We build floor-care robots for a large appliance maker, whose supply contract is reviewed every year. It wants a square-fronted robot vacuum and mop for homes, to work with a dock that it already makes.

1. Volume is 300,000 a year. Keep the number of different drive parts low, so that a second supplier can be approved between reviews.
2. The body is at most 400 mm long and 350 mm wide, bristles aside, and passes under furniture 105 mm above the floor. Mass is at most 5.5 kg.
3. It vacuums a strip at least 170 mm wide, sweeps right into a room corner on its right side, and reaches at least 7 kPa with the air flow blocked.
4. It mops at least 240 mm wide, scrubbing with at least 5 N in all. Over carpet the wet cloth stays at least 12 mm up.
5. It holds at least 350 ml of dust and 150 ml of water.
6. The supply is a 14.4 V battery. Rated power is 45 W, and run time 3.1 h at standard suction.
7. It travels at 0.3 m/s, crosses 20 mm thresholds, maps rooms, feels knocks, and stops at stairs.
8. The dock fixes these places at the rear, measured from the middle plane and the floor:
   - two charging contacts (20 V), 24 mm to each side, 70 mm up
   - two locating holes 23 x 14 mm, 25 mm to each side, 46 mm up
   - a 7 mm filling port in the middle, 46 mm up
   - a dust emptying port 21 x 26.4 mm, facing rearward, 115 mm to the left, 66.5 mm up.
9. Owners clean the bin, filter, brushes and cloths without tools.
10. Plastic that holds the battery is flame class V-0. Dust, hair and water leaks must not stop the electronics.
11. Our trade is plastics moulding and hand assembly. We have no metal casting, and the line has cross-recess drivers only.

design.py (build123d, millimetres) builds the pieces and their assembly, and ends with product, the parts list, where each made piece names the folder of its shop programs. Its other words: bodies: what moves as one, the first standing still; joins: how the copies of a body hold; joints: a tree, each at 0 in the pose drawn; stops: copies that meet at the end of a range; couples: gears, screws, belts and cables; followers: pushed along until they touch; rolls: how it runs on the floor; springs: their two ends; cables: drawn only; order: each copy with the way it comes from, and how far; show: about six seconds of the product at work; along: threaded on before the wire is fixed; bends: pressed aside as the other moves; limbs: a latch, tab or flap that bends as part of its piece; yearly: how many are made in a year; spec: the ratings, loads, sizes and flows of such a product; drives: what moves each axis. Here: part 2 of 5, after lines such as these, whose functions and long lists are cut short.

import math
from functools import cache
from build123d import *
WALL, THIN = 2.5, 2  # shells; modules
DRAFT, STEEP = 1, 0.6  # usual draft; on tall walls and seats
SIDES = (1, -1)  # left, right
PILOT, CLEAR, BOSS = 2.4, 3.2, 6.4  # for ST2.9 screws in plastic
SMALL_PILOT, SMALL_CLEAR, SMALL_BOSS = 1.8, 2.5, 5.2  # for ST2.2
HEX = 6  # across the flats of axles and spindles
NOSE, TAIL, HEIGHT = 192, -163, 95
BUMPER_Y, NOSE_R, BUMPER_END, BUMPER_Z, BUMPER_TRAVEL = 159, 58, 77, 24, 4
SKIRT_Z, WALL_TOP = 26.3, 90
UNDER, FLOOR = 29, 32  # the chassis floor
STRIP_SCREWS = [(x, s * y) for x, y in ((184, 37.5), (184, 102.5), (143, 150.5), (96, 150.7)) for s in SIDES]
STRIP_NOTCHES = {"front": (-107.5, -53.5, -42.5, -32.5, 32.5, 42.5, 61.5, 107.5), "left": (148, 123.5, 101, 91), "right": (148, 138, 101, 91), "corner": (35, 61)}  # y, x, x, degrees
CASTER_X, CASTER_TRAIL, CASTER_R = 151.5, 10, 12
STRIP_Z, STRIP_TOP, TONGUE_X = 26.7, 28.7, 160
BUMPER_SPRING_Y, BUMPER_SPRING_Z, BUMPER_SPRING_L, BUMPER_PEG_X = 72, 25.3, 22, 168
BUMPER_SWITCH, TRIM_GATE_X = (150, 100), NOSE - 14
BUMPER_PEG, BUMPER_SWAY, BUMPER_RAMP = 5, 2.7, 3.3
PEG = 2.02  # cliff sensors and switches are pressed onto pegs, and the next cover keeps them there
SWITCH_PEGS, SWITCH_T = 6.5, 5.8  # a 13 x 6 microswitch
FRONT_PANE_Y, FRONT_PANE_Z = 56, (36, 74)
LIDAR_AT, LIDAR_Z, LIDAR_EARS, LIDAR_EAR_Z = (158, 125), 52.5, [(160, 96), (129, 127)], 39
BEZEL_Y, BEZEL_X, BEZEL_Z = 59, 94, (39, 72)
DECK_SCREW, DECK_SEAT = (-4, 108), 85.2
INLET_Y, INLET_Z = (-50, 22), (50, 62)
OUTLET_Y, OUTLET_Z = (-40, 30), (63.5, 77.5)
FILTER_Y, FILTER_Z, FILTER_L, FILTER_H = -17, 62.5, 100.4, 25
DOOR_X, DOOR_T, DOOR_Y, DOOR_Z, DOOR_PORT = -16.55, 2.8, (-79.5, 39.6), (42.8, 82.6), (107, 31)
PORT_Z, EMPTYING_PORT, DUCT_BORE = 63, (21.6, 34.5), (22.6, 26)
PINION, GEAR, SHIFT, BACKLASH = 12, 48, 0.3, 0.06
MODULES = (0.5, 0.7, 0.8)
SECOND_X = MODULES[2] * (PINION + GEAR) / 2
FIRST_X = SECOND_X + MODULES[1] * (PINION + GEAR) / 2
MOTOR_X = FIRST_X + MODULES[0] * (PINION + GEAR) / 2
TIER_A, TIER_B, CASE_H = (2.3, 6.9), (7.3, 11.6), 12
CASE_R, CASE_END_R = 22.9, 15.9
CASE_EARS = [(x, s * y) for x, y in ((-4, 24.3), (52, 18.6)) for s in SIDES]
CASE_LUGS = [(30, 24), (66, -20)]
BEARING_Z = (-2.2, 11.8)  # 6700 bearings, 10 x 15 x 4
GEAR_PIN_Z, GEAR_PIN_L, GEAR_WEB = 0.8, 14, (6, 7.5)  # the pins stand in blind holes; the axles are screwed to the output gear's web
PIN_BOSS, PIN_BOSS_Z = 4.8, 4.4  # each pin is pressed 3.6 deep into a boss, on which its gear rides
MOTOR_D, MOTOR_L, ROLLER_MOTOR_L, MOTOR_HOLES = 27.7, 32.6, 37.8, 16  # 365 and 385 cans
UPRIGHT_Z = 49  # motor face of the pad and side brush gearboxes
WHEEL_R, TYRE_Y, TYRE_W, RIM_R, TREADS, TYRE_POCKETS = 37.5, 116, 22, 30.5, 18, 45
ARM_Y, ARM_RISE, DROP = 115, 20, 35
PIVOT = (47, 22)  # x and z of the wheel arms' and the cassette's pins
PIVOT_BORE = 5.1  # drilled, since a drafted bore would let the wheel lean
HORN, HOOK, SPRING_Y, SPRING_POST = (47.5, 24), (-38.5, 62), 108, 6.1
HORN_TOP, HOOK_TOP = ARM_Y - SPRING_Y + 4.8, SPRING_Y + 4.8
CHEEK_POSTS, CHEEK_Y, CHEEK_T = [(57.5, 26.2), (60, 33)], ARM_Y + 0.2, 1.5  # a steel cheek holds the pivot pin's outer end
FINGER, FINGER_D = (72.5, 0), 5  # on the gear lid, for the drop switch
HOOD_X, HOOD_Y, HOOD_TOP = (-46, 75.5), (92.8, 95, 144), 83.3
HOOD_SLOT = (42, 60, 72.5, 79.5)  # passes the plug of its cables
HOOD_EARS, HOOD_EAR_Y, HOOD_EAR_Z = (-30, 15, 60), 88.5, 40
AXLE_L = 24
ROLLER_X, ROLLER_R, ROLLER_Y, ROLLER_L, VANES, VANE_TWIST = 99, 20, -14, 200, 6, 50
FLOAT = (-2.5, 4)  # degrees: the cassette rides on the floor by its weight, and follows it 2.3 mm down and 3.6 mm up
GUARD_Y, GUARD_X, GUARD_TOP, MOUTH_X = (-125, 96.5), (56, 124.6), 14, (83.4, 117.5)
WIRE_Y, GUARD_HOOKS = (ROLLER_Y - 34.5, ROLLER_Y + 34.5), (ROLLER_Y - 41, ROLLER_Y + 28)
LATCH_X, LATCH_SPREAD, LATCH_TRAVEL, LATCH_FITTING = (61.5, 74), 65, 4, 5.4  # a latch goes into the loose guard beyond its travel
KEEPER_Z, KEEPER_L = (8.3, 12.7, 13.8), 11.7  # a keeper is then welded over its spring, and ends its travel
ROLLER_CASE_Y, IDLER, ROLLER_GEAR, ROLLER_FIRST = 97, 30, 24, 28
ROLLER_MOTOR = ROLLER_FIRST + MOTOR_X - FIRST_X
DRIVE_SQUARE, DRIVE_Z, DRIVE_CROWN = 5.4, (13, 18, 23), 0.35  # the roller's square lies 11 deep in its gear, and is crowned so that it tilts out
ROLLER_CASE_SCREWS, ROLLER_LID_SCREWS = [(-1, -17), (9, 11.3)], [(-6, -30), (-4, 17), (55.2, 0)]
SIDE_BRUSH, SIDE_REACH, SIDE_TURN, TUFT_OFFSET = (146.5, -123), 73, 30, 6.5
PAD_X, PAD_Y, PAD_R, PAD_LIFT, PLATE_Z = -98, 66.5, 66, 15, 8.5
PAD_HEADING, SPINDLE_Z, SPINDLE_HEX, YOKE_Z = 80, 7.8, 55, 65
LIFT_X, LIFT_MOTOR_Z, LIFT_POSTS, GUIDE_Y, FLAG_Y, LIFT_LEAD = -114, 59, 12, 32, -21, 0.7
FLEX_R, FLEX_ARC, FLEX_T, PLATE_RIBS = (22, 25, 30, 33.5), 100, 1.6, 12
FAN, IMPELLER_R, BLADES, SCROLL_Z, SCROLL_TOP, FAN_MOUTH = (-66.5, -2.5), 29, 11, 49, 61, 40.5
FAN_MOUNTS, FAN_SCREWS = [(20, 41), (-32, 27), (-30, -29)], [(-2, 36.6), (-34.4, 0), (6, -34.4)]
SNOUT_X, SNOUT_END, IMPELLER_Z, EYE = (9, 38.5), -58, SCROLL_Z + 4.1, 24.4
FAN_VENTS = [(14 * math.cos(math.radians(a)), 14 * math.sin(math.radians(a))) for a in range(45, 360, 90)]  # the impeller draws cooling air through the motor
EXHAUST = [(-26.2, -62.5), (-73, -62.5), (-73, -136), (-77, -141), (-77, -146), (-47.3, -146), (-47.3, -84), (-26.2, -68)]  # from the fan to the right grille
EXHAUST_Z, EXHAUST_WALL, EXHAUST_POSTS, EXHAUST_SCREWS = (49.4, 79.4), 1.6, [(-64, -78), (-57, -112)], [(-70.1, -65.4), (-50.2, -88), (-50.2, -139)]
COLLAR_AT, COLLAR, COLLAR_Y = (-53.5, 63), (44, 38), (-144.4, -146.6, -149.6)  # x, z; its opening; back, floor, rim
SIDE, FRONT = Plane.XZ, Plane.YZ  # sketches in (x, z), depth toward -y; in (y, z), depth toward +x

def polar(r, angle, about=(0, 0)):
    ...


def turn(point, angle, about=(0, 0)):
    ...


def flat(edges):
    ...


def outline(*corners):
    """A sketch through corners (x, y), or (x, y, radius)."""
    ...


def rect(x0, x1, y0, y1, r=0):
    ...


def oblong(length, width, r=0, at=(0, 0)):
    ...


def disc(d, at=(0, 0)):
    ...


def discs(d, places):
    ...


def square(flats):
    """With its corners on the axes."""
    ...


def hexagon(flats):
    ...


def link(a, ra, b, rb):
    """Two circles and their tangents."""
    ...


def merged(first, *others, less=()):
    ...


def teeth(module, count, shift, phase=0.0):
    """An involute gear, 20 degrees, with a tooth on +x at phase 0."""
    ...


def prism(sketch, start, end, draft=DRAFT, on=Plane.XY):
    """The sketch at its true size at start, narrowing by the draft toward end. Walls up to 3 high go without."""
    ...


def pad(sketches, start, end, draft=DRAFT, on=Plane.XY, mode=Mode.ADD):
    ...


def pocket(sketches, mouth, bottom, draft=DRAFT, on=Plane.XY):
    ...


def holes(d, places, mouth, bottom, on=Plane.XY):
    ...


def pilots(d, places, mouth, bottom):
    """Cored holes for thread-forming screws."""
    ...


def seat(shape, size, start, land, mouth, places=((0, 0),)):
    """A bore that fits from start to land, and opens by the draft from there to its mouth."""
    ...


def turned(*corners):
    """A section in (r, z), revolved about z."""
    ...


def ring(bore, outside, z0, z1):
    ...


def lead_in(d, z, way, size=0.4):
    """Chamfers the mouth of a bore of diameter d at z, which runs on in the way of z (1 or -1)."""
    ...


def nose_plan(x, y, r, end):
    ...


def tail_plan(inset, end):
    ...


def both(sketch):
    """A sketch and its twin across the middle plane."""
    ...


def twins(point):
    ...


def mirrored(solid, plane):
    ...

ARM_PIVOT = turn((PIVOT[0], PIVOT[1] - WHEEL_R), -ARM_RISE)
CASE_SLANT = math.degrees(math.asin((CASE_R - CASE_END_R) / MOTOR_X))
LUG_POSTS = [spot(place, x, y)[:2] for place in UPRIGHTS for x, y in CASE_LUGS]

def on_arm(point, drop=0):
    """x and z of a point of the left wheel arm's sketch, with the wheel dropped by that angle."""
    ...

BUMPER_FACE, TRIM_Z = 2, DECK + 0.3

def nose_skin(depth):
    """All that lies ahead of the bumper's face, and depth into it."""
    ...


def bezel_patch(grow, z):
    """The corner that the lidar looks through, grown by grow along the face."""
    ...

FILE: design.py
def make_bumper_strip():
    with BuildPart() as strip:
        pad(merged(nose_plan(NOSE - 5.4, BUMPER_Y - 5.4, NOSE_R - 5.4, BUMPER_END + 5), less=[nose_plan(180.6, 144.5, 44, 0)]), STRIP_Z, STRIP_TOP)
        pad(both(rect(TONGUE_X, 182, BUMPER_SPRING_Y - 6.5, BUMPER_SWITCH[1] + 10, 1)), STRIP_Z, STRIP_TOP)  # tongues for springs and switches
        pad([oblong(2, 8, 0.3, (TONGUE_X + 0.7, s * BUMPER_SWITCH[1] - 5)) for s in SIDES], STRIP_Z, STRIP_TOP)  # noses for the levers' tips
        pad(both(rect(TONGUE_X, TONGUE_X + 2.4, BUMPER_SPRING_Y - 5.5, BUMPER_SPRING_Y + 5.5)), STRIP_Z, 22.3, STEEP)
        pad(discs(BUMPER_PEG, twins((BUMPER_PEG_X, BUMPER_SPRING_Y))), STRIP_TOP, FLOOR, 0)
        pocket(discs(2, twins((BUMPER_PEG_X, BUMPER_SPRING_Y))), STRIP_Z, FLOOR - 2.2)
        holes(SMALL_CLEAR, STRIP_SCREWS, STRIP_Z, STRIP_TOP)
        edge = [(NOSE - 5.5, y, 90) for y in STRIP_NOTCHES["front"]] + [(x, s * (BUMPER_Y - 5.5), 0) for s, side in zip(SIDES, ("left", "right")) for x in STRIP_NOTCHES[side]]
        edge += [(*polar(NOSE_R - 5.5, a, (NOSE - NOSE_R, BUMPER_Y - NOSE_R)), a + 90) for a in STRIP_NOTCHES["corner"]]
        pocket([Pos(x, y) * Rot(0, 0, a) * oblong(3, 4, 0.5) for x, y, a in edge], STRIP_Z, STRIP_TOP)
    return strip.part


def make_bumper_trim():
    end = BUMPER_END + 0.5
    plan = merged(nose_plan(NOSE - 3.1, BUMPER_Y - 3.1, NOSE_R - 3.1, end), less=[nose_plan(NOSE - 25, BUMPER_Y - 25, 25, 0), *both(outline((end - 1, 148), (end + 12, 133), (end - 1, 133)))])
    with BuildPart() as trim:
        pad(plan, TRIM_Z, TRIM_Z + 1.5)
        pocket([rect(60, NOSE, y - 0.9, y + 0.9) for y in range(-152, 153, 4)], TRIM_Z + 1.5, TRIM_Z + 1.1)
    return trim.part


def make_front_window():
    z0, z1 = FRONT_PANE_Z
    with BuildPart() as pane:
        pad(oblong(2 * FRONT_PANE_Y, z1 - z0, 2.8), 0, 1.2)
        pad(merged(oblong(74, 27, 4), less=[oblong(41, 19, 2.5)]), 1.2, 1.7)  # frame round the cameras
    return pane.part


BEZEL = Pos(NOSE - NOSE_R, BUMPER_Y - NOSE_R) * Rot(0, 0, 45)


def make_lidar_bezel():
    with BuildPart() as bezel:
        add(BEZEL.inverse() * (bezel_patch(0, BEZEL_Z) & nose_skin(1.1)).cut(nose_skin(-0.1)).cut(bezel_patch(-5, (LIDAR_Z - 4.5, LIDAR_Z + 4.5))))
    return bezel.part


# ---------------------------------------------------------------- gearboxes: z runs from the motor's face into the gears
def case_plan(inset=0.0):
    return link((0, 0), CASE_R - inset, (MOTOR_X, 0), CASE_END_R - inset)


def case_seats(pins, motor):
    """Bearing boss, pin holes and motor seat of a gear case."""
    add(turned((0, 0), (9.5, 0), (9.45, -3.2), (0, -3.2)))
    add(turned((0, THIN), (7.7, THIN), (7.48, 1.7), (7.48, BEARING_Z[0]), (6.7, BEARING_Z[0]), (6.7, -3.2), (0, -3.2)), mode=Mode.SUBTRACT)
    pad(discs(PIN_BOSS, pins), THIN, PIN_BOSS_Z)
    holes(1.98, pins, PIN_BOSS_Z, GEAR_PIN_Z)
    with Locations(*pins):
        lead_in(1.98, PIN_BOSS_Z, -1, 0.3)
    holes(10.1, [(motor, 0)], 0, THIN)
    holes(2.8, twins((motor, MOTOR_HOLES / 2)), 0, THIN)


def lid_seats(pins, screws):
    """Bearing boss, pin holes and screw holes of a gear lid."""
    top = BEARING_Z[1] + 4
    add(turned((0, CASE_H + THIN), (9.55, CASE_H + THIN), (9.5, top + 1), (0, top + 1)))
    add(turned((0, CASE_H), (7.7, CASE_H), (7.48, CASE_H + 0.3), (7.48, top), (6.7, top), (6.7, top + 1), (0, top + 1)), mode=Mode.SUBTRACT)
    pad(discs(4.6, pins), CASE_H + THIN, CASE_H + 2 * THIN)
    holes(2.1, pins, CASE_H, GEAR_PIN_Z + GEAR_PIN_L + 0.2)
    with Locations(*pins):
        lead_in(2.1, CASE_H, 1, 0.6)
    holes(SMALL_CLEAR, screws, CASE_H, CASE_H + THIN)


GEAR_PINS = [(SECOND_X, 0), (FIRST_X, 0)]


def case_body():
    pad(case_plan(), 0, CASE_H, STEEP)
    pad(discs(SMALL_BOSS + 0.2, CASE_EARS), 0, CASE_H, STEEP)


def case_hollow():
    pocket(case_plan(1.8), CASE_H, THIN, STEEP)
    pilots(SMALL_PILOT, CASE_EARS, CASE_H, 2.5)
    case_seats(GEAR_PINS, MOTOR_X)


def make_gear_case():
    with BuildPart() as case:
        case_body()
        pad([link(lug, 3.6, (lug[0] - 2, lug[1] * 0.5), 5) for lug in CASE_LUGS], 0, THIN)
        holes(CLEAR, CASE_LUGS, 0, THIN)
        case_hollow()
    return case.part


@cache
def make_left_wheel_arm():
    with BuildPart() as arm:
        case_body()
        knee = CASE_EARS[3]
        pad([link(ARM_PIVOT, 4.4, (knee[0] + 1, knee[1] + 6), 6.5), link(HORN, 4, (HORN[0] + 2, HORN[1] - 10), 6)], 0, THIN)
        pad(link(ARM_PIVOT, 1.2, knee, 1.2), 0, CASE_H - 1, STEEP)
        pad(disc(9.2, ARM_PIVOT), 0, CASE_H + THIN, STEEP)
        pad(disc(SPRING_POST, HORN), 0, HORN_TOP, STEEP)
        holes(PIVOT_BORE, [ARM_PIVOT], 0, CASE_H + THIN)
        pilots(PILOT, [HORN], HORN_TOP, 0.8)
        case_hollow()
    return arm.part


def make_right_wheel_arm():
    return mirrored(make_left_wheel_arm(), Plane.XZ)


def make_gear_lid():
    with BuildPart() as lid:
        pad(merged(case_plan(0.1), *discs(SMALL_BOSS, CASE_EARS)), CASE_H, CASE_H + THIN)
        pad(merged(disc(2 * CASE_END_R - 4, (MOTOR_X, 0)), less=[disc(2 * CASE_END_R - 6.4, (MOTOR_X, 0)), rect(0, MOTOR_X, -20, 20)]), CASE_H, CASE_H - 1.2)  # pilot
        pad(disc(FINGER_D, FINGER), CASE_H + THIN, BEARING_Z[1] + 5)
        pocket(disc(2.2, FINGER), BEARING_Z[1] + 5, CASE_H + THIN)
        lid_seats(GEAR_PINS, CASE_EARS)
    return lid.part


PINION_L, PINION_BORE, SHAFT_FLAT = 5, 2.35, 0.85  # a slip fit on the motor's 2.3 shaft: its flat drives, and retaining compound holds it on
PINION_FLAT = SHAFT_FLAT + 0.03


def make_motor_pinion():
    with BuildPart() as pinion:
        pad(teeth(MODULES[0], PINION, SHIFT), 0, PINION_L, 0)
        pocket(merged(disc(PINION_BORE), less=[rect(PINION_FLAT, 2, -2, 2)]), 0, PINION_L, 0)
    return pinion.part


def gear_wheel(module, count, shift, tier, hub):
    """A toothed wheel whose web is cored from both sides."""
    pad(teeth(module, count, shift), *tier, 0)
    rim, depth = module * count - 2 * module * (1.25 - shift) - 2.4 - 2 * module, (tier[1] - tier[0] - THIN) / 2
    add([ring(hub, rim, tier[0], tier[0] + depth), ring(hub, rim, tier[1] - depth, tier[1])], mode=Mode.SUBTRACT)


def gear_bore(recess):
    """The running bore, with a recess that goes over the pin's boss."""
    holes(2.15, [(0, 0)], 0, CASE_H)
    holes(recess, [(0, 0)], THIN, PIN_BOSS_Z + 0.1)
    lead_in(2.15, PIN_BOSS_Z + 0.1, 1)


def make_first_gear():
    with BuildPart() as gear:
        gear_wheel(MODULES[0], GEAR, -SHIFT, TIER_A, 10.8)
        pad(teeth(MODULES[1], PINION, SHIFT, 0.5), TIER_A[1], CASE_H - 0.15, 0)
        gear_bore(8.2)
    return gear.part


def make_second_gear():
    with BuildPart() as gear:
        gear_wheel(MODULES[1], GEAR, -SHIFT, TIER_B, 12.2)
        pad(teeth(MODULES[2], PINION, SHIFT, 0.5), TIER_B[0], THIN + 0.1, 0)
        pad(disc(4.4), TIER_B[1], CASE_H - 0.15)
        add(ring(5, 9.6, TIER_B[1] - 2.2, TIER_B[1]), mode=Mode.SUBTRACT)
        gear_bore(PIN_BOSS + 0.6)
    return gear.part


def gear_hub(middle, end, flats, web=None, bore=hexagon):
    """A hub with journals for two 6700 bearings and a driving bore, right through or from each end to a web."""
    z0, z1 = BEARING_Z[0], BEARING_Z[0] + 4
    add(turned((0, z0), (4.7, z0), (4.9, z0 + 0.3), (5.015, z1 - 3), (5.015, z1), (5.6, z1), (5.8, middle), (5.6, BEARING_Z[1]), (5.015, BEARING_Z[1]), (5.015, BEARING_Z[1] + 3), (4.9, end - 0.3), (4.7, end), (0, end)))
    for way, floor, mouth in zip((-1, 1), web or (middle, middle), (z0, end)):
        seat(bore, flats, floor, floor + way * min(4.5, abs(mouth - floor) - 3.1), mouth)


def make_output_gear():
    with BuildPart() as gear:
        gear_wheel(MODULES[2], GEAR, -SHIFT, TIER_A, 11)
        gear_hub(TIER_A[0] + 1.3, BEARING_Z[1] + 4, HEX - 0.04, GEAR_WEB)
        holes(CLEAR, [(0, 0)], *GEAR_WEB)
    return gear.part


def make_pad_gear():
    with BuildPart() as gear:
        gear_wheel(MODULES[2], GEAR, -SHIFT, TIER_A, 11)
        gear_hub(TIER_A[0] + 1.3, UPRIGHT_Z - UNDER, HEX + 0.15)
    return gear.part


AXLE_THREAD, HEX_CHAMFER = 8, 0.7


def make_axle():
    r = HEX / math.sqrt(3)
    with BuildPart() as axle:
        pad(hexagon(HEX), 0, AXLE_L, 0)
        add(turned((0, 0), (r - HEX_CHAMFER, 0), (r + 1 - HEX_CHAMFER, 1), (r + 1 - HEX_CHAMFER, AXLE_L - 1), (r - HEX_CHAMFER, AXLE_L), (0, AXLE_L)), mode=Mode.INTERSECT)
        for end, way in ((0, 1), (AXLE_L, -1)):
            holes(3, [(0, 0)], end, end + way * AXLE_THREAD)
            holes(2.5, [(0, 0)], end, end + way * (AXLE_THREAD + 2))
    return axle.part


# ---------------------------------------------------------------- wheels
RETRACT_POST = polar(SMALL_BOSS / 2 + 2.94, 65, on_arm(CASE_EARS[0]))
DROP_POST = on_arm(turn((29, -CASE_R - 3.3), CASE_SLANT), DROP)
DROPPED = on_arm(FINGER, DROP)  # here the finger has pressed the switch's lever in by 1.4
DROP_SWITCH_WAY = math.degrees(math.atan2(DROPPED[1] - PIVOT[1], DROPPED[0] - PIVOT[0])) + 11
DROP_SWITCH = polar(-8.5, DROP_SWITCH_WAY - 90, polar(-3.5, DROP_SWITCH_WAY, DROPPED))
DECK_BOSS_Z = 74.4


def hood_section(inset, foot=FLOOR):
    (x0, x1), top = HOOD_X, HOOD_TOP - inset
    return outline((x0 + inset, foot), (x1 - 9.5 - inset * 1.1, foot), (x1 - 9.5 - inset * 1.1, 35 + inset / 4, 6), (x1 - inset, 50, 10 - inset), (x1 - inset, top, 18 - inset), (x0 + inset, top, 9 - inset))


def hood_room():
    return prism(hood_section(THIN, 10), HOOD_Y[2], HOOD_Y[1], STEEP)


def hood_screw_holes():
    across = [prism(disc(CLEAR, (x, HOOD_EAR_Y)), -HOOD_EAR_Z + 1, -140, 0, SIDE) for x in HOOD_EARS]
    return across + [prism(disc(PILOT, DECK_SCREW), -DECK_BOSS_Z - 0.7, -140, 0, SIDE)]


@cache
def make_right_wheel_hood():  # sketched in (x, z), with z of the piece running outboard
    back, face, edge = HOOD_Y
    with BuildPart() as hood:
        pad(hood_section(0, FLOOR - 0.05), edge, back, STEEP)
        add(hood_room(), mode=Mode.SUBTRACT)
        pad(merged(link(DROP_POST, 3.6, PIVOT, 5.3), link(PIVOT, 5.3, CHEEK_POSTS[0], 4), rect(DROP_POST[0] - 3.3, CHEEK_POSTS[0][0], 23, FLOOR + 2), link(CHEEK_POSTS[0], 4, CHEEK_POSTS[1], 3.5)), face, back)
        pad(disc(10.4, PIVOT), face, ARM_Y - CASE_H - THIN - 0.2, STEEP)
        holes(4.95, [PIVOT], back, ARM_Y)
        with Locations(PIVOT):
            lead_in(4.95, ARM_Y - CASE_H - THIN - 0.2, -1)
        pad(merged(*discs(BOSS + 0.1, CHEEK_POSTS), link(CHEEK_POSTS[0], 1.3, CHEEK_POSTS[1], 1.3)), face, CHEEK_Y, STEEP)
        pilots(PILOT, CHEEK_POSTS, CHEEK_Y, CHEEK_Y - 9)
        pocket(discs(3, CHEEK_POSTS), back, CHEEK_Y - 10.8, STEEP)
        # Stops of the arm, anchor of its spring, pegs of the drop switch
        pad(disc(7, DROP_POST), face, ARM_Y, STEEP)
        pad(disc(6, RETRACT_POST), face, ARM_Y - CASE_H + 0.3, STEEP)
        pocket(disc(3.2, DROP_POST), back, ARM_Y - 1.8, STEEP)
        pocket(disc(2.6, RETRACT_POST), back, ARM_Y - CASE_H - 1.5, STEEP)
        pad(disc(SPRING_POST + 0.1, HOOK), face, HOOK_TOP, STEEP)
        pilots(PILOT, [HOOK], HOOK_TOP, face + 3)
        pad(discs(PEG, [polar(s * SWITCH_PEGS / 2, DROP_SWITCH_WAY, DROP_SWITCH) for s in SIDES]), face, face + 5, 0)
        pocket(rect(*HOOD_SLOT, 2), back, face)
        # Ears for the chassis, and a boss for the upper shell's screw
        pad([oblong(7.4, WALL, 0, (x, HOOD_EAR_Z + WALL / 2)) for x in HOOD_EARS], back, HOOD_EAR_Y - 3.6, STEEP)
        pad(rect(DECK_SCREW[0] - 3.3, DECK_SCREW[0] + 3.3, DECK_BOSS_Z, HOOD_TOP - 1.2), face, DECK_SCREW[1] + 3.2, STEEP)
        pocket(rect(DECK_SCREW[0] - 1.7, DECK_SCREW[0] + 1.7, DECK_BOSS_Z + 1.6, HOOD_TOP - 2.2), back, DECK_SCREW[1] - 3, STEEP)
        add(hood_screw_holes(), mode=Mode.SUBTRACT)
    return hood.part


def make_left_wheel_hood():
    return mirrored(make_right_wheel_hood(), Plane.XY)


CHEEK = [(43.3, 15, 5), (60.5, 22, 3), (63.8, 34.6, 2.5), (58, 37.5, 2.5), (52.5, 30.5, 2), (40.5, 26, 5)]
CHEEK_HOLES = [(5.05, PIVOT), *[(CLEAR - 0.2, at) for at in CHEEK_POSTS]]


def make_pivot_cheek():
    with BuildPart() as cheek:
        pad(outline(*CHEEK), 0, CHEEK_T)
        pocket([disc(d, at) for d, at in CHEEK_HOLES], 0, CHEEK_T)
    return cheek.part


PIVOT_PIN = [(0, -23.5), (2.1, -23.5), (2.5, -22.9), (2.5, 0), (3.7, 0), (4, 0.3), (4, 1.3), (3.7, 1.6), (0, 1.6)]


def make_pivot_pin():
    with BuildPart() as pin:
        add(turned(*PIVOT_PIN))
    return pin.part


def hub_envelope():
    return prism(disc(2 * RIM_R), 0, TYRE_W, STEEP)


AXLE_END = ARM_Y - GEAR_WEB[0] + AXLE_L - TYRE_Y  # in the wheel's hub
BRUSH_AXLE_END = UPRIGHT_Z - GEAR_WEB[1] - AXLE_L


def make_wheel_hub():
    web = TYRE_W - 2.6
    with BuildPart() as hub:
        add(hub_envelope())
        pocket(disc(2 * RIM_R - 4), 0, web, STEEP)
        pocket(disc(2 * RIM_R - 3), TYRE_W, web + THIN)
        pad(disc(10.6), web, 2.6, STEEP)
        add(turned((10.3, 0.3), (11.5, 0.3), (11.75, web), (10.05, web)))  # labyrinth round the bearing boss
        with PolarLocations(0, 6):
            pad(rect(4.5, RIM_R - 1.8, -0.75, 0.75), web, 6, STEEP)  # ribs
        seat(hexagon, HEX - 0.04, AXLE_END, AXLE_END - 5, 2.6)
        holes(3.3, [(0, 0)], AXLE_END, TYRE_W)
        pocket(disc(6.6), web + THIN, AXLE_END + THIN)
    return hub.part


def make_tyre():
    middle, pitch = TYRE_W / 2, 360 / TREADS
    with BuildPart() as tyre:
        for end, phase in ((0, 0), (TYRE_W, pitch / 2)):
            grooves = [Rot(0, 0, phase + k * pitch) * outline((WHEEL_R - 1.8, -1.9), (WHEEL_R + 1, -2.6), (WHEEL_R + 1, 2.6), (WHEEL_R - 1.8, 1.9)) for k in range(TREADS)]
            pad(merged(disc(2 * WHEEL_R), less=grooves), middle, end, STEEP)
        cells = [Rot(0, 0, k * 360 / TYRE_POCKETS) * outline((31.6, -1.1), (34.2, -1.4), (34.2, 1.4), (31.6, 1.1)) for k in range(TYRE_POCKETS)]
        pocket(cells, 0, 7)
        pocket(cells, TYRE_W, TYRE_W - 7)
        add(hub_envelope(), mode=Mode.SUBTRACT)
    return tyre.part


def coil(outer, wire, length):
    with BuildPart() as spring:
        add(ring(outer - 2 * wire, outer, 0, length))
    return spring.part


SPRING_ENDS = polar(SPRING_POST / 2 - 0.05, 191, on_arm(HORN)), polar(SPRING_POST / 2 - 0.05, 11, HOOK)  # its eyes lie round the posts, under the screws' flanges
WHEEL_SPRING = dict(outer=9.5, wire=0.7, length=round(math.dist(*SPRING_ENDS), 1))  # 10 N at the tyre, 4.2 N at 22 mm of drop
BUMPER_SPRING = dict(outer=6, wire=0.5, length=BUMPER_SPRING_L)
PAD_SPRING = dict(outer=7, wire=0.5, length=YOKE_Z - SPINDLE_HEX - 1.6)
LATCH_SPRING = dict(outer=4, wire=0.4, length=14)


def make_wheel_spring():
    return coil(**WHEEL_SPRING)


def make_bumper_spring():
    return coil(**BUMPER_SPRING)


def make_pad_spring():
    return coil(**PAD_SPRING)


def make_latch_spring():
    return coil(**LATCH_SPRING)


# ---------------------------------------------------------------- caster
FORK_TOP, STEM_Z, CASTER_AXLE_Y = 28, 33, 14.5


def fork_body(inset):
    rows = [(FORK_TOP, 0, 48), (19, 0, 47), (8.5 + inset, -7, 32.5 + inset)]
    return Solid.make_loft([Pos(x, 0, z) * Wire.make_circle(d / 2 - inset * 1.1) for z, x, d in rows], ruled=True)


def fork_axle_hole():
    at = (-CASTER_TRAIL, CASTER_R)
    return prism(disc(2.95, at), -60, 60, 0, SIDE).fuse(prism(disc(4.9, at), -CASTER_AXLE_Y, -60, 0, SIDE))


def make_caster_fork():
    def well(grow):
        section = outline((-CASTER_TRAIL - 13.2 - grow, 0), (-CASTER_TRAIL + 13.2 + grow, 0), (-CASTER_TRAIL + 12.8 + grow, 24.8 + grow, 12 + grow), (-CASTER_TRAIL - 12.8 - grow, 24.8 + grow, 12 + grow))
        return prism(section, -20, 20, 0, SIDE) & prism(oblong(80, 23.2 + 2 * grow), 0, 30, STEEP)

    with BuildPart() as fork:
        add(fork_body(0))
        add(fork_body(THIN), mode=Mode.SUBTRACT)
        add(well(THIN) & fork_body(0.6))
        pad(disc(8.8), 18, STEM_Z, STEEP)
        add(prism(oblong(6.4, 32, 1, (-CASTER_TRAIL, 0)), 8, 15.5, STEEP) & fork_body(0.6))
        add(well(0), mode=Mode.SUBTRACT)
        pocket(rect(-30, -CASTER_TRAIL, -11.3, 11.3), 8, 20.5)
        seat(disc, 3.95, 24.6, 29.5, STEM_Z)
        add(fork_axle_hole(), mode=Mode.SUBTRACT)
    return fork.part


def make_caster_roller():
    with BuildPart() as roller:
        with BuildSketch(SIDE) as section:
            with BuildLine():
                ThreePointArc((9.3, -10.8), (CASTER_R, 0), (9.3, 10.8))
                Polyline((9.3, 10.8), (7.8, 10.8), (7.7, 8), (7.6, 1.2), (3.6, 1.2), (3.4, 11.1), (1.67, 11.1), (1.55, 0), (1.67, -11.1), (3.4, -11.1), (3.6, -1.2), (7.6, -1.2), (7.7, -8), (7.8, -10.8), (9.3, -10.8))
            make_face()
        revolve(axis=Axis.Z)
    return roller.part


CASTER_AXLE = [(0, -29), (1.2, -29), (1.5, -28.6), (1.5, 0), (2.1, 0), (2.3, 0.2), (2.3, 0.8), (2.1, 1), (0, 1)]


def make_caster_axle():  # knurled under its head, like the stem at its foot and the pivot pin at its tip; the knurls are left plain
    with BuildPart() as axle:
        add(turned(*CASTER_AXLE))
    return axle.part


STEM_GROOVE = (44.2, 44.85)
STEM = [(0, 25), (1.7, 25), (2, 25.4), (2, STEM_Z), (3.2, STEM_Z), (3.2, STEM_Z + 1), (1.98, STEM_Z + 1), (1.98, 46), (1.7, 46.3), (0, 46.3)]


def make_caster_stem():
    with BuildPart() as stem:
        add(turned(*STEM))
        add(ring(3.2, 5, *STEM_GROOVE), mode=Mode.SUBTRACT)
    return stem.part


# ---------------------------------------------------------------- brush cassette
CHAMBER_Y, CHIMNEY_X, CHIMNEY_TOP, CAP_Y = (ROLLER_Y - 102, ROLLER_Y + 102), (75, 98), 65, (-123, -118.2)
LATCH_Y = [(ROLLER_Y + s * LATCH_SPREAD, s) for s in SIDES]
GUARD_PEGS = [(62, ROLLER_Y + s * 25) for s in SIDES]  # they keep the guard's hooks over the cassette's lip
CASE_SCREW_SPOTS = [(ROLLER_X + y, ROLLER_R + x) for x, y in ROLLER_CASE_SCREWS]


def arch(half, top, y, foot=GUARD_TOP, lean=0.25):
    """A vault along the roller, open below."""
    section = outline((ROLLER_X - half - lean, foot), (ROLLER_X + half + lean, foot), (ROLLER_X + half - lean, top, half - lean - 0.1), (ROLLER_X - half + lean, top, half - lean - 0.1))
    return prism(section, -200, 200, 0, SIDE) & prism(rect(40, 160, *y), foot, top + 1, STEEP)

def cassette_rooms():
    """The roller's chamber, the seat of its cap, and the way of its ends."""
    return [arch(21.1, 2 * ROLLER_R + 1.1, CHAMBER_Y), arch(6.6, ROLLER_R + 6.55, CAP_Y, lean=0.1), arch(4.6, ROLLER_R + 4.6, (CAP_Y[1] - 1, CHAMBER_Y[1] + 3), lean=0.1)]


def cassette_window():
    return prism(rect(*INLET_Y, *INLET_Z, 4), CHIMNEY_X[0] - 1, CHIMNEY_X[0] + 3.5, 0, FRONT)


def cassette_holes():
    return [prism(disc(3.2, PIVOT), -s * 82, -s * 200, 0, SIDE) for s in SIDES]


def cassette_pilots():
    return [prism(disc(SMALL_PILOT, at), -ROLLER_CASE_Y, -91, 0, SIDE) for at in CASE_SCREW_SPOTS]


def make_cassette():
    (y0, y1), top = CHAMBER_Y, 2 * ROLLER_R
    with BuildPart() as cassette:
        add([arch(23, top + 3, (y0 - THIN, y1 + THIN)), arch(8.7, ROLLER_R + 8.6, (GUARD_Y[0], y0))])
        pad(rect(GUARD_X[0], 123, GUARD_Y[0], GUARD_Y[1]), GUARD_TOP, GUARD_TOP + THIN)
        pad(rect(*CHIMNEY_X, INLET_Y[0] - 4, INLET_Y[1] + 4, 3), GUARD_TOP, CHIMNEY_TOP, STEEP)
        add(cassette_rooms(), mode=Mode.SUBTRACT)
        pocket(rect(CHIMNEY_X[0] + THIN, CHIMNEY_X[1] - THIN, INLET_Y[0] - 2, INLET_Y[1] + 2, 1.5), GUARD_TOP, CHIMNEY_TOP - THIN, STEEP)
        add(cassette_window(), mode=Mode.SUBTRACT)
        # Arms to the pivot; their tails stop the drop against the chassis
        arm = outline((37, 17), (61, 17), (61, 18), (52, 26.5), (43, 26.5), *[turn((x, UNDER), -FLOAT[0], PIVOT) for x in (39.5, 37)])
        add([prism(arm, -200, 200, 0, SIDE) & prism(sketch, 17, 30) for sketch in both(rect(37.3, 70, 82.2, 86.2))])
        pad(both(rect(GUARD_X[0], 61, 82.1, 86.3)), GUARD_TOP, 17)
        add(cassette_holes(), mode=Mode.SUBTRACT)
        # Bosses of the gear case, and slots of the latches
        pad(discs(SMALL_BOSS, CASE_SCREW_SPOTS), -y1 - 1, -ROLLER_CASE_Y, on=SIDE)
        add(cassette_pilots(), mode=Mode.SUBTRACT)
        pocket([rect(LATCH_X[0] - 0.3, LATCH_X[1] + 0.3, *sorted((y + s * 10.3, y + s * (7.3 - LATCH_TRAVEL)))) for y, s in LATCH_Y], GUARD_TOP, GUARD_TOP + THIN)
        pocket([*discs(3.25, GUARD_PEGS), disc(55, (CASTER_X, 0)), rect(ROLLER_X - 10, ROLLER_X + 10, y1 + THIN + 0.5, 100)], GUARD_TOP + THIN, GUARD_TOP)
    return cassette.part


CUFF = [(1, 0), (4.5, 0.1), (9.3, 4)]  # height, flare; its lip is bent back 2 mm by the well, and follows the cassette's float
INLET_L, INLET_H = INLET_Y[1] - INLET_Y[0], INLET_Z[1] - INLET_Z[0]


def cuff_room(wall=0.0):
    return Solid.make_loft([Pos(0, 0, z) * oblong(INLET_L + 2 * (flare + wall), INLET_H + 2 * (flare + wall), 4 + flare + wall).outer_wire() for z, flare in CUFF], ruled=True)


def make_suction_cuff():
    with BuildPart() as cuff:
        pad(merged(oblong(INLET_L + 6, INLET_H + 5.6, 6), less=[oblong(INLET_L, INLET_H, 4)]), 0, 1)
        add(cuff_room(1.05))
        add(cuff_room(), mode=Mode.SUBTRACT)
    return cuff.part


IDLER_NEAR, IDLER_FAR = MODULES[1] * (IDLER + ROLLER_GEAR) / 2, MODULES[1] * (IDLER + PINION) / 2
IDLER_WAY = -math.degrees(math.acos((IDLER_NEAR**2 + ROLLER_FIRST**2 - IDLER_FAR**2) / (2 * IDLER_NEAR * ROLLER_FIRST)))
IDLER_AT = polar(IDLER_NEAR, IDLER_WAY)
ROLLER_PINS = [IDLER_AT, (ROLLER_FIRST, 0)]


def roller_case_plan(inset=0.0):
    """The closed block at the roller's left end: x up from the roller's axis, y forward."""
    plan = outline((-7, -42, 3), (-14, -33, 4), (-14, 4, 10), (-8.5, 24, 3), (1, 24, 3), (8, 15.6, 5), (59, 15.6, 15), (59, -15.6, 15), (36, -15.6, 6), (24, -23.5, 9), (4, -23.5, 3), (0, -42, 3))
    return Face(plan.outer_wire().offset_2d(-inset)) if inset else plan


def make_roller_gear_case():
    with BuildPart() as case:
        pad(roller_case_plan(), 0, CASE_H, STEEP)
        pocket(roller_case_plan(1.8), CASE_H, THIN, STEEP)
        pad(discs(SMALL_BOSS, ROLLER_LID_SCREWS), THIN, CASE_H, STEEP)
        pilots(SMALL_PILOT, ROLLER_LID_SCREWS, CASE_H, 2.5)
        holes(SMALL_CLEAR, ROLLER_CASE_SCREWS, 0, THIN)
        pad(disc(4.4, IDLER_AT), THIN, TIER_B[0] - 0.3, STEEP)
        holes(1.98, [IDLER_AT], TIER_B[0], GEAR_PIN_Z)
        with Locations(IDLER_AT):
            lead_in(1.98, TIER_B[0] - 0.3, -1, 0.3)
        case_seats(ROLLER_PINS[1:], ROLLER_MOTOR)
    return case.part


def make_roller_gear_lid():
    with BuildPart() as lid:
        pad(roller_case_plan(0.1), CASE_H, CASE_H + THIN)
        lid_seats(ROLLER_PINS, ROLLER_LID_SCREWS)
    return lid.part


def make_idler_gear():
    with BuildPart() as gear:
        gear_wheel(MODULES[1], IDLER, -SHIFT, TIER_B, 5.4)
        pad(disc(4.4), TIER_B[0] - 0.2, CASE_H - 0.15, 0)
        holes(2.15, [(0, 0)], 0, CASE_H)
        lead_in(2.15, TIER_B[0] - 0.2, 1, 0.3)
    return gear.part


def make_roller_gear():
    with BuildPart() as gear:
        pad(teeth(MODULES[1], ROLLER_GEAR, SHIFT), *TIER_B, 0)
        gear_hub(TIER_B[0], BEARING_Z[1] + 4, DRIVE_SQUARE + 0.15, bore=square)
    return gear.part


TUBE_D, TUBE_WALL, TUBE_L = 18, 1, ROLLER_L - 6


def make_roller_tube():
    with BuildPart() as tube:
        add(ring(TUBE_D - 2 * TUBE_WALL, TUBE_D, -TUBE_L / 2, TUBE_L / 2))
    return tube.part


def make_roller_sleeve():
    half = TUBE_L / 2
    vane = [(10.9, -0.9), (ROLLER_R - 0.05, -0.55), (ROLLER_R - 0.05, 0.55), (10.9, 0.9)]
    section = outline(*[turn(p, k * 360 / VANES) for k in range(VANES) for p in (*vane, polar(11.6, 180 / VANES))])
    with BuildPart() as sleeve:
        wing = Solid.extrude_linear_with_rotation(section, (0, 0, 0), (0, 0, half), VANE_TWIST)
        add([wing, wing.mirror(Plane.XY)])
        add([ring(25, 44, y - ROLLER_Y - 1.5, y - ROLLER_Y + 1.5) for y in WIRE_Y], mode=Mode.SUBTRACT)  # the guard's wires pass here
        holes(TUBE_D, [(0, 0)], -half, half)
    return sleeve.part


def roller_end():
    """Plug and flange of a roller's end; z runs outward from the tube's end."""
    add(turned((0, -1), (6.2, -1), (6.3, -9), (7.6, -9), (7.84, -8.4), (7.98, -3), (7.98, 0), (12, 0), (12, THIN), (0, THIN)))


def make_roller_drive_end():
    (start, middle, tip), half = DRIVE_Z, DRIVE_SQUARE / 2
    small = half - DRIVE_CROWN
    flanks = [Edge.make_three_point_arc((s * small, start), (s * half, middle), (s * small, tip)) for s in SIDES]
    crown = merged(flat([*flanks, *[Edge.make_line((-small, z), (small, z)) for z in (start, tip)]]), rect(-small, small, 11, start))
    with BuildPart() as end:
        roller_end()
        pad(disc(8), THIN, 11, STEEP)
        add(Rot(0, 0, 45) * (prism(crown, -4, 4, 0, SIDE) & prism(crown, -4, 4, 0, FRONT)))
        pocket(disc(2.6), -1, middle, STEEP)
    return end.part


def make_roller_idle_end():
    with BuildPart() as end:
        roller_end()
        pad(disc(7), -1, -8, STEEP)
        seat(disc, 2.95, THIN, -3, -8)
    return end.part


FELT_WASHER = (9, 20, 1.5)  # bore, outside, thickness


def make_felt_washer():
    with BuildPart() as washer:
        add(ring(*FELT_WASHER[:2], 0, FELT_WASHER[2]))
    return washer.part


def make_roller_cap():
    with BuildPart() as cap:
        add(turned((3.1, 0), (6.45, 0), (6.5, 4.5), (3.7, 4.5), (3.48, 4.2), (3.48, 1), (3.1, 1)))
    return cap.part


def guard_body(inset):
    (x0, x1), (y0, y1) = GUARD_X, GUARD_Y
    section = outline((x0 + inset, GUARD_TOP), (x0 + 0.15 + inset, 9 + inset / 2), (62 + inset / 3, 3.5 + inset), (84, 3.5 + inset), (116, 8.3 + inset), (x1 - 0.1 - inset * 0.8, 10.6 + inset), (x1 - inset * 0.8, GUARD_TOP))
    return prism(section, -200, 200, 0, SIDE) & prism(rect(40, 160, y0 + inset, y1 - inset), GUARD_TOP, 0)


WIRE_X, WIRE_Z, WIRE_TOP = (81, 120), (2.4, 8.2), 13


def guard_windows():
    """A notch for the gear case's bearing boss, and a window under each hook."""
    return [prism(rect(ROLLER_X - 8.5, ROLLER_X + 8.5, 93, 100), GUARD_TOP, 10.1), *[prism(oblong(1.8, 6.4, 0, (122.4, y)), 8, GUARD_TOP, STEEP) for y in GUARD_HOOKS]]


def make_guard():
    x0, x1 = LATCH_X
    with BuildPart() as guard:
        add(guard_body(0))
        add(guard_body(1.8), mode=Mode.SUBTRACT)
        solid = guard_body(0.8)
        inside = [rect(75.2, 77, GUARD_Y[0] + 1, GUARD_Y[1] - 1), rect(ROLLER_X - 1, ROLLER_X + 1, CAP_Y[0] - 1, CAP_Y[1] - 0.3), *discs(4, [(x, y) for x in WIRE_X for y in WIRE_Y])]
        add([prism(sketch, 3, top, STEEP) & solid for sketch, top in zip(inside, (GUARD_TOP, 13.45, *[WIRE_TOP] * 4))])
        add([prism(peg, 3, GUARD_TOP + THIN, STEEP) & solid.fuse(prism(rect(58, 66, *GUARD_Y), 10, 20, 0)) for peg in discs(3.4, GUARD_PEGS)])
        holes(1.1, [(x, y) for x in WIRE_X for y in WIRE_Y], 3, GUARD_TOP)
        pocket(rect(*MOUTH_X, CHAMBER_Y[0], CHAMBER_Y[1], 1), 2, GUARD_TOP, STEEP)
        add(guard_windows(), mode=Mode.SUBTRACT)
        # Beds of the latches and seats of their springs
        for y, s in LATCH_Y:
            span = lambda a, b: sorted((y - s * a, y - s * b))
            add(prism(rect(x0 - 2, x1 + 2, *span(-23, 28.3), 2), 3, 8.3, STEEP) & solid)
            pocket(rect(x0 - 0.3, x1 + 0.3, *span(-21.2, 21 + LATCH_FITTING), 1), 3.4, 6.4)
            pocket(rect(x0 - 4.4, x0 + 3, *span(-12.8, 6.8 + LATCH_FITTING), 3), 3.4, 6.4)
            pocket(rect(x0 - 0.25, x1 + 0.25, *span(-10.02, 4.1 + LATCH_FITTING)), 6.4, 8.3)
            pad(merged(rect(63.8, 71.6, *span(10, 19.8)), less=[rect(65.4, 70, *span(8, 17.97))]), 8.3, KEEPER_Z[1], STEEP)
        # Hooks that reach over the cassette's front lip
        for y in GUARD_HOOKS:
            pad(outline((123.2, GUARD_TOP), (GUARD_X[1], GUARD_TOP), (GUARD_X[1] - 0.1, 18.6), (123.3, 18.6), (122.2, 16.5), (122.2, 16.05), (123.2, 16.05)), -y - 2.8, -y + 2.8, 0, SIDE)
    return guard.part


WIRE_D, WIRE_BEND = 1, 1.5
WIRE_PATH = [(WIRE_X[0], WIRE_TOP), *zip(WIRE_X, WIRE_Z), (WIRE_X[1], WIRE_TOP)]


def make_guard_wire():
    with BuildPart() as wire:
        with BuildLine(SIDE) as path:
            FilletPolyline(*WIRE_PATH, radius=WIRE_BEND)
        with BuildSketch(Plane.XY.offset(WIRE_TOP)):
            with Locations((WIRE_X[0], 0)):
                Circle(WIRE_D / 2)
        sweep(path=path.line)
    return wire.part


LIP = [(0, 0), (3, 0), (3, -0.8), (2.1, -3.5), (1.3, -3.5), (1.6, -0.8), (0, -0.8)]  # it wipes the floor
LIP_L = CHAMBER_Y[1] - CHAMBER_Y[0]


def make_guard_lip():
    with BuildPart() as lip:
        pad(outline(*LIP), -LIP_L / 2, LIP_L / 2, 0)
    return lip.part


FELT_STRIP, FELT_PAD, FELT_T = (30, 4), (6, 8), 1


def make_felt_strip():
    with BuildPart() as felt:
        pad(oblong(*FELT_STRIP, 0.8), 0, FELT_T)
    return felt.part


def make_felt_pad():
    with BuildPart() as felt:
        pad(oblong(*FELT_PAD, 0.8), 0, FELT_T)
    return felt.part


def finger_cup():
    return prism(rect(-8.2, 2.2, 2, 11, 2), 0, LATCH_X[1] - LATCH_X[0] - 1.8, STEEP)


@cache
def make_right_latch():  # sketched in (y, z); its z runs forward
    section = outline((-20.8, 4.1), (20.8, 4.1), (20.8, 6.2), (4, 6.2), (4, 12.8), (-8, 12.8), (-8, 20.6), (-9.4, 20.6), (-13, 16.9), (-13, 16.15), (-10, 16.15), (-10, 10), (-15.2, 10), (-15.2, 8.45), (-10, 8.45), (-10, 6.2), (-20.8, 6.2))
    with BuildPart() as latch:
        pad(section, 0, LATCH_X[1] - LATCH_X[0], STEEP)
        pad([outline((x, 0), (x, -4), (x + s * 4.3, -4, 3.9), (x + s * 4.3, 0)) for x, s in ((-8.2, -1), (2.2, 1))], -6.2, -4.1, 0, SIDE)  # cheeks beside the finger cup
        add(finger_cup(), mode=Mode.SUBTRACT)
    return latch.part


def make_latch_keeper():
    foot, roof, top = KEEPER_Z
    with BuildPart() as keeper:
        pad(rect(-5.6, 5.6, 0, KEEPER_L), foot, top, STEEP)
        pocket(rect(-4.1, 4.1, -1, KEEPER_L + 1), foot, roof, STEEP)
    return keeper.part


def make_left_latch():
    return mirrored(make_right_latch(), Plane.YZ)


# ---------------------------------------------------------------- side brush
def make_side_brush_hub():
    with BuildPart() as hub:
        pad(merged(disc(21), *[Rot(0, 0, a) * rect(0, 19.3, TUFT_OFFSET - 3.2, TUFT_OFFSET + 3.2, 0.5) for a in (0, 120, 240)]), 9.6, 12.6)
        pad(disc(10.6), 12.6, UNDER - 1, STEEP)
        seat(hexagon, HEX + 0.1, BRUSH_AXLE_END - 2, BRUSH_AXLE_END + 3, UNDER - 1)  # a magnet on its floor holds it on the axle
        pocket(disc(4.6), BRUSH_AXLE_END - 2, 11.8)
        pocket([Rot(0, 0, a) * Pos(0, TUFT_OFFSET) * merged(rect(11, 20, -1.8, 1.8), rect(11, 13.2, -2.3, 2.3)) for a in (0, 120, 240)], 12.6, 10.6)
    return hub.part


def make_bristle_tuft():
    tip = math.sqrt(SIDE_REACH**2 - TUFT_OFFSET**2)
    droop = [(19.4, 10.6), (23, 8.4), (29, 5.4), (40, 2.4), (54, 0.6), (tip, 0.1)]
    strands = [outline((22, y * 0.72 - 0.4), (tip, y * 2.2 - 0.8), (tip, y * 2.2 + 0.8), (22, y * 0.72 + 0.4)) for y in (-2, -1, 0, 1, 2)]
    with BuildPart() as tuft:
        pad(outline((11.1, 10.6), *droop, *[(x, z + 1) for x, z in droop[:0:-1]], (19.4, 12.4), (11.1, 12.4)), -8, 8, 0, SIDE)
        pad(merged(rect(11.1, 23, -1.75, 1.75), rect(11.1, 13.1, -2.25, 2.25), *strands), 0, 13, 0, mode=Mode.INTERSECT)
    return tuft.part


# ---------------------------------------------------------------- pads and their lift
def sector(inner, outer, start, end):
    arcs = [Edge.make_three_point_arc(*[polar(r, a) for a in (start, (start + end) / 2, end)]) for r in (inner, outer)]
    return flat([*arcs, *[Edge.make_line(polar(inner, a), polar(outer, a)) for a in (start, end)]])


def make_pad_plate():
    top = PLATE_Z + WALL
    with BuildPart() as plate:
        add(turned((0, 4), (15.8, 4, 1), (16.2, PLATE_Z), (PAD_R - 2.5, PLATE_Z), (PAD_R - 2.5, top, 1), (56.5, top), (54, 13.3), (41, 13.3), (38, top), (14.4, top), (14, 5.8), (5.5, 5.8), (5.3, 13.6), (0, 13.6)))
        add(turned((41, PLATE_Z), (42.5, top), (52.5, top), (54, PLATE_Z)), mode=Mode.SUBTRACT)
        add([ring(2 * FLEX_R[0] - 2, 2 * FLEX_R[3] + 1, PLATE_Z, top - FLEX_T), ring(118, 120, top - 0.5, top)], mode=Mode.SUBTRACT)
        with PolarLocations(0, 6):
            pad(rect(5, 14.6, -0.7, 0.7), 5.8, top - 0.5)
        with PolarLocations(0, 3):
            pocket(merged(sector(*FLEX_R[:2], -FLEX_ARC, 0), sector(FLEX_R[0], FLEX_R[3], -8, 0), sector(*FLEX_R[2:], -8, FLEX_ARC - 8)), top, PLATE_Z)
        with PolarLocations(0, PLATE_RIBS):
            pocket(sector(43, 52, 2, 360 / PLATE_RIBS - 2), 13.3, 12.7)
        pocket(hexagon(HEX + 0.1), 13.6, SPINDLE_Z - 2, 0)
    return plate.part


def make_hook_disc():
    with BuildPart() as tape:
        add(ring(2 * FLEX_R[3] + 2, 2 * PAD_R - 6, PLATE_Z - 0.8, PLATE_Z))
    return tape.part


def make_mop_cloth():
    back, top = PLATE_Z - 2.4, PLATE_Z - 0.8
    finger = [(-1.6, 0), (-0.9, -1.7), (1.1, -1.6), (1.6, 0.5), (0, 1.9)]
    rows = [(r := PAD_R - 1.9 - 4.9 * k, round(2 * math.pi * r / (8.5 if k else 4.4))) for k in range(10)]  # radius, fingers
    roots, skins = [], []
    for r, count in rows:
        for k in range(count):  # chenille fingers, combed round by the floor
            a = (k + 0.37 * r) * 360 / count
            roots.append(Wire.make_polygon([(*turn((r + x, y), a), back) for x, y in finger]))
            skins += [face for face in Solid.extrude(Face(roots[-1]), (*turn((-24 / r, 7), a), -back)).faces() if face.center().Z < back - 0.1]
    base = ring(33.6, 2 * PAD_R - 0.2, back, top).faces().sort_by(Axis.Z)
    with BuildPart() as cloth:
        add(Solid(Shell([Face(base[0].outer_wire(), base[0].inner_wires() + roots), *base[1:], *skins])), clean=False)
    return cloth.part


SPINDLE_GROOVE, SPINDLE_TOP = (YOKE_Z + WALL, YOKE_Z + WALL + 0.65), 70.4


def make_pad_spindle():
    r = HEX / math.sqrt(3)
    with BuildPart() as spindle:
        pad(hexagon(HEX), SPINDLE_Z, SPINDLE_TOP, 0)
        add(turned((0, SPINDLE_Z), (r - HEX_CHAMFER, SPINDLE_Z), (r + 1 - HEX_CHAMFER, SPINDLE_Z + 1), (r + 1 - HEX_CHAMFER, SPINDLE_HEX), (2, SPINDLE_HEX), (2, SPINDLE_TOP - 0.3), (1.7, SPINDLE_TOP), (0, SPINDLE_TOP)), mode=Mode.INTERSECT)
        add(ring(3.2, 5, *SPINDLE_GROOVE), mode=Mode.SUBTRACT)
    return spindle.part


def yoke_plan(inset):
    knees = twins((LIFT_X, GUIDE_Y))
    return merged(link(knees[0], 6.2 - inset, knees[1], 6.2 - inset), *[link(knee, 6.2 - inset, end, 7.2 - inset) for knee, end in zip(knees, twins((PAD_X, PAD_Y)))])


def make_lift_yoke():
    guides, top = twins((LIFT_X, GUIDE_Y)), YOKE_Z + 5.5
    with BuildPart() as yoke:
        pad(yoke_plan(0), YOKE_Z, YOKE_Z + WALL)
        pad(merged(yoke_plan(0), less=[yoke_plan(1.6)]), YOKE_Z + WALL, top)
        pad(discs(7.8, guides), YOKE_Z, 55)
        pad([*discs(7.8, guides), disc(9.6, (LIFT_X, 0))], YOKE_Z + WALL, top - 1)
        pad(oblong(2, 5, 0, (LIFT_X, FLAG_Y)), YOKE_Z, 38.5, STEEP)
        seat(disc, 4.15, top, 60.5, 55, guides)
        holes(4.2, twins((PAD_X, PAD_Y)), YOKE_Z, top)
        holes(5.95, [(LIFT_X, 0)], YOKE_Z, top)
    return yoke.part


BRACKET = (10, 2 * LIFT_POSTS + 8, 1)  # width, length, thickness
BRACKET_HOLES = [(5, 0), (1.8, 4.6), (1.8, -4.6), (CLEAR, LIFT_POSTS), (CLEAR, -LIFT_POSTS)]  # diameter, y


def make_lift_bracket():
    with BuildPart() as bracket:
        pad(oblong(*BRACKET[:2], 2), 0, BRACKET[2])
        pocket([disc(d, (0, y)) for d, y in BRACKET_HOLES], 0, BRACKET[2])
    return bracket.part


# ---------------------------------------------------------------- fan, bin, duct and tank
def scroll_plan(grow, end=SNOUT_END):
    """The volute, three quarter arcs of growing radius, with its outlet to the right."""
    r, step = IMPELLER_R + 2 + grow, 2.5
    return outline((r + 3 * step, end), (r + 3 * step, r + step, r + 2 * step), (-r, r + step, r + step), (-r, -r, r), (SNOUT_X[0] - grow, -r), (SNOUT_X[0] - grow, end))


def make_fan_scroll():
    with BuildPart() as scroll:
        pad(scroll_plan(THIN), SCROLL_Z, SCROLL_TOP, STEEP)
        pad(discs(SMALL_BOSS + 0.2, FAN_SCREWS), SCROLL_Z, SCROLL_TOP, STEEP)
        pad([link(at, 5.5, (at[0] * 0.7, at[1] * 0.7), 7) for at in FAN_MOUNTS], SCROLL_Z, SCROLL_Z + THIN)
        pocket(scroll_plan(0, -62), SCROLL_TOP, SCROLL_Z + THIN, STEEP)
        pilots(SMALL_PILOT, FAN_SCREWS, SCROLL_TOP, SCROLL_Z + 2.5)
        pocket([disc(8.1), *discs(2.2, twins((0, 8))), *discs(6, FAN_MOUNTS), *discs(3, FAN_VENTS)], SCROLL_Z, SCROLL_Z + THIN)
    return scroll.part


def intake_plan(grow):
    y0, y1 = OUTLET_Y[0] - FAN[1], OUTLET_Y[1] - FAN[1]
    end = FAN_MOUTH + (0 if grow else 30)
    return outline((end, y0 - grow * 1.5 - (0 if grow else 0.9)), (end, y1 + grow * 1.5 + (0 if grow else 0.9)), (30, y1 + grow * 1.3 - 0.3), (-17 - grow, 13 + grow, 12 + grow), (-17 - grow, -13 - grow, 12 + grow), (30, y0 - grow * 1.3 + 0.3))


def intake_room():
    return prism(rect(-60, 60, *OUTLET_Z), FAN_MOUTH + 1, -20, STEEP, FRONT) & prism(intake_plan(0), 50, 90, 0)


def make_fan_intake():
    with BuildPart() as intake:
        pad(merged(scroll_plan(THIN), intake_plan(THIN), *discs(SMALL_BOSS + 0.2, FAN_SCREWS)), SCROLL_TOP, SCROLL_TOP + THIN)
        pad(intake_plan(THIN), SCROLL_TOP + THIN, OUTLET_Z[1] + THIN, STEEP)
        add(intake_room(), mode=Mode.SUBTRACT)
        pocket(disc(EYE + 3.4), SCROLL_TOP, OUTLET_Z[0] + 1)
        holes(SMALL_CLEAR, FAN_SCREWS, SCROLL_TOP, SCROLL_TOP + THIN)
    return intake.part


# A closed wheel, balanced to G 6.3 once its shroud is welded on. Shut off it gives 8 kPa at 35000 rpm
SHROUD = [(14, 6.3), (IMPELLER_R, 5.3)]  # its underside: radius, height over the wheel's back


def make_impeller():
    camber = Edge.make_three_point_arc(polar(14.6, 0), polar(21.5, 24), polar(IMPELLER_R - 0.7, 48))
    blade = prism(flat(Wire([camber]).offset_2d(0.6).edges()), 1.5, 7, STEEP) & turned((0, 0), (IMPELLER_R, 0), *SHROUD[::-1], (0, SHROUD[0][1]))
    with BuildPart() as impeller:
        add(turned((1.485, 0), (IMPELLER_R, 0), (IMPELLER_R, 1.5), (6, 1.5), (3.6, 3.5), (3.2, 7.4), (2, 8.4), (0, 8.4), (0, 7.1), (1.485, 7.1)))
        lead_in(2.97, 0, 1, 0.3)
        with PolarLocations(0, BLADES):
            add(blade)
    return impeller.part


def make_impeller_shroud():  # its collar runs in the intake's hole
    (inner, high), (outer, low), r, t = *SHROUD, EYE / 2, 1.1
    with BuildPart() as shroud:
        add(turned(*SHROUD, (outer, low + t), (inner, high + t), (r + t, high + t), (r + t, high + 3.6), (r, high + 3.6), (r, high + 1), (r + 1, high)))
    return shroud.part


SNOUT = (SNOUT_X[1] - SNOUT_X[0], SCROLL_TOP - SCROLL_Z - THIN)
SNOUT_AT = (FAN[0] + sum(SNOUT_X) / 2, SCROLL_TOP - SNOUT[1] / 2)  # x, z


def exhaust_plan(inset=0.0):
    return Face(outline(*EXHAUST).outer_wire().offset_2d(-inset, Kind.INTERSECTION)) if inset else outline(*EXHAUST)


def exhaust_ports():
    """The way in from the fan; the face of the collar, its hollow, and the way out."""
    (back, floor, rim), (low, top) = COLLAR_Y, EXHAUST_Z
    inlet = prism(oblong(*SNOUT, 1, SNOUT_AT), -EXHAUST[0][1] - 0.5, -EXHAUST[0][1] + 2.4, 0, SIDE)
    mouth = rect(-75, -49.4, low + EXHAUST_WALL + 0.2, top - 0.2, 0.5)
    return [inlet, prism(oblong(60, 54, 0, COLLAR_AT), -rim, 3 - rim, 0, SIDE), prism(oblong(*COLLAR, 2, COLLAR_AT), -rim, -floor, on=SIDE), prism(mouth, -floor, -back - 0.5, 0, SIDE)]


def make_exhaust_duct():
    (low, top), (back, _, rim), (x, z) = EXHAUST_Z, COLLAR_Y, COLLAR_AT
    floor, lug = low + EXHAUST_WALL, LUG_POSTS[3]
    with BuildPart() as duct:
        pad(exhaust_plan(), top, low, STEEP)
        for s in SIDES:
            pad(rect(x - COLLAR[0] / 2 - 3, x + COLLAR[0] / 2 + 3, rim - 1, back), top, z + s * (COLLAR[1] / 2 + 3), STEEP)
        pocket(exhaust_plan(EXHAUST_WALL), top, floor, STEEP)
        pad(link(lug, 5, (lug[0], lug[1] - 2.7), 5), floor, floor + 2.4)  # a dimple over the pad drive's screw
        pocket(link(lug, 3.2, (lug[0], lug[1] - 2.7), 3.2), low, low + 2.4)
        pad(discs(SMALL_BOSS + 0.5, EXHAUST_SCREWS), floor, top, STEEP)
        pilots(SMALL_PILOT, EXHAUST_SCREWS, top, top - 7)
        pilots(2.6, EXHAUST_SCREWS, low, top - 8.6)
        holes(CLEAR, EXHAUST_POSTS, low, floor)
        add(exhaust_ports(), mode=Mode.SUBTRACT)
    return duct.part


def make_exhaust_lid():
    top = EXHAUST_Z[1]
    with BuildPart() as lid:
        pad(merged(exhaust_plan(), less=[rect(-90, 0, -150, COLLAR_Y[0] + 0.1), rect(-59, -57, -150, -138, 0.5)]), top, top + EXHAUST_WALL)  # notched for the speaker's lead
        holes(SMALL_CLEAR, EXHAUST_SCREWS, top, top + EXHAUST_WALL)
    return lid.part


# Foam frames: length and height of the opening, width of the frame, thickness; for the two on the side wall, their squeeze
FAN_GASKET = (OUTLET_Y[1] - OUTLET_Y[0], OUTLET_Z[1] - OUTLET_Z[0], 3, 2.4)
INLET_GASKET = (INLET_L, INLET_H, 3, 1.3)
FILTER_GASKET, FILTER_GASKET_AT = (78, 26, 3, 3.3), (-7, 65)
FILTER_SEAL, DOOR_SEAL = (FILTER_L, FILTER_H, 1.9, 2.4), (*DOOR_PORT, 2.4, 1.4)
PORT_GASKET, DUCT_GASKET, WALL_GASKET = (EMPTYING_PORT[0] - 0.6, EMPTYING_PORT[1] - 0.5, 3, 3.5), (DUCT_BORE[0], EMPTYING_PORT[1] + 0.5, 3, 2.4), (24, 26.4, 5, 1.4)
SNOUT_GASKET, GRILLE_GASKET = (SNOUT[0] - 0.8, SNOUT[1] - 0.8, 2.8, 3.1), (COLLAR[0] - 1, COLLAR[1] - 1, 4, 1.4)
SILENCER, SILENCER_AT = (17, 52, 6), (-62.4, -96)


def gasket(length, height, width, thickness):
    with BuildPart() as foam:
        pad(merged(oblong(length + 2 * width, height + 2 * width, 3), less=[oblong(length, height, 2)]), 0, thickness, 0)
    return foam.part


def curved_gasket(place, length, height, width, squeeze):
    """Moulded, with a face that follows the side wall."""
    room = place.inverse() * prism(tail_plan(2.8 - squeeze, 0), WALL_TOP, FLOOR, STEEP)
    frame = prism(merged(oblong(length + 2 * width, height + 2 * width, 3), less=[oblong(length, height, 2)]), 0, 9) & room
    with BuildPart() as foam:
        add(frame)
    return foam.part


def make_fan_gasket():
    return gasket(*FAN_GASKET)


def make_inlet_gasket():
    return gasket(*INLET_GASKET)


def make_filter_gasket():  # in the well
    return gasket(*FILTER_GASKET)


def make_filter_seal():  # squeezed between the frame's sleeve and the door's
    return gasket(*FILTER_SEAL)


def make_port_gasket():
    return gasket(*PORT_GASKET)


def make_duct_gasket():
    return gasket(*DUCT_GASKET)


def make_wall_gasket():
    return curved_gasket(DUCT_FLANGE, *WALL_GASKET)


def make_door_seal():
    return gasket(*DOOR_SEAL)


def make_snout_gasket():
    return gasket(*SNOUT_GASKET)


def make_grille_gasket():
    return curved_gasket(COLLAR_RIM, *GRILLE_GASKET)
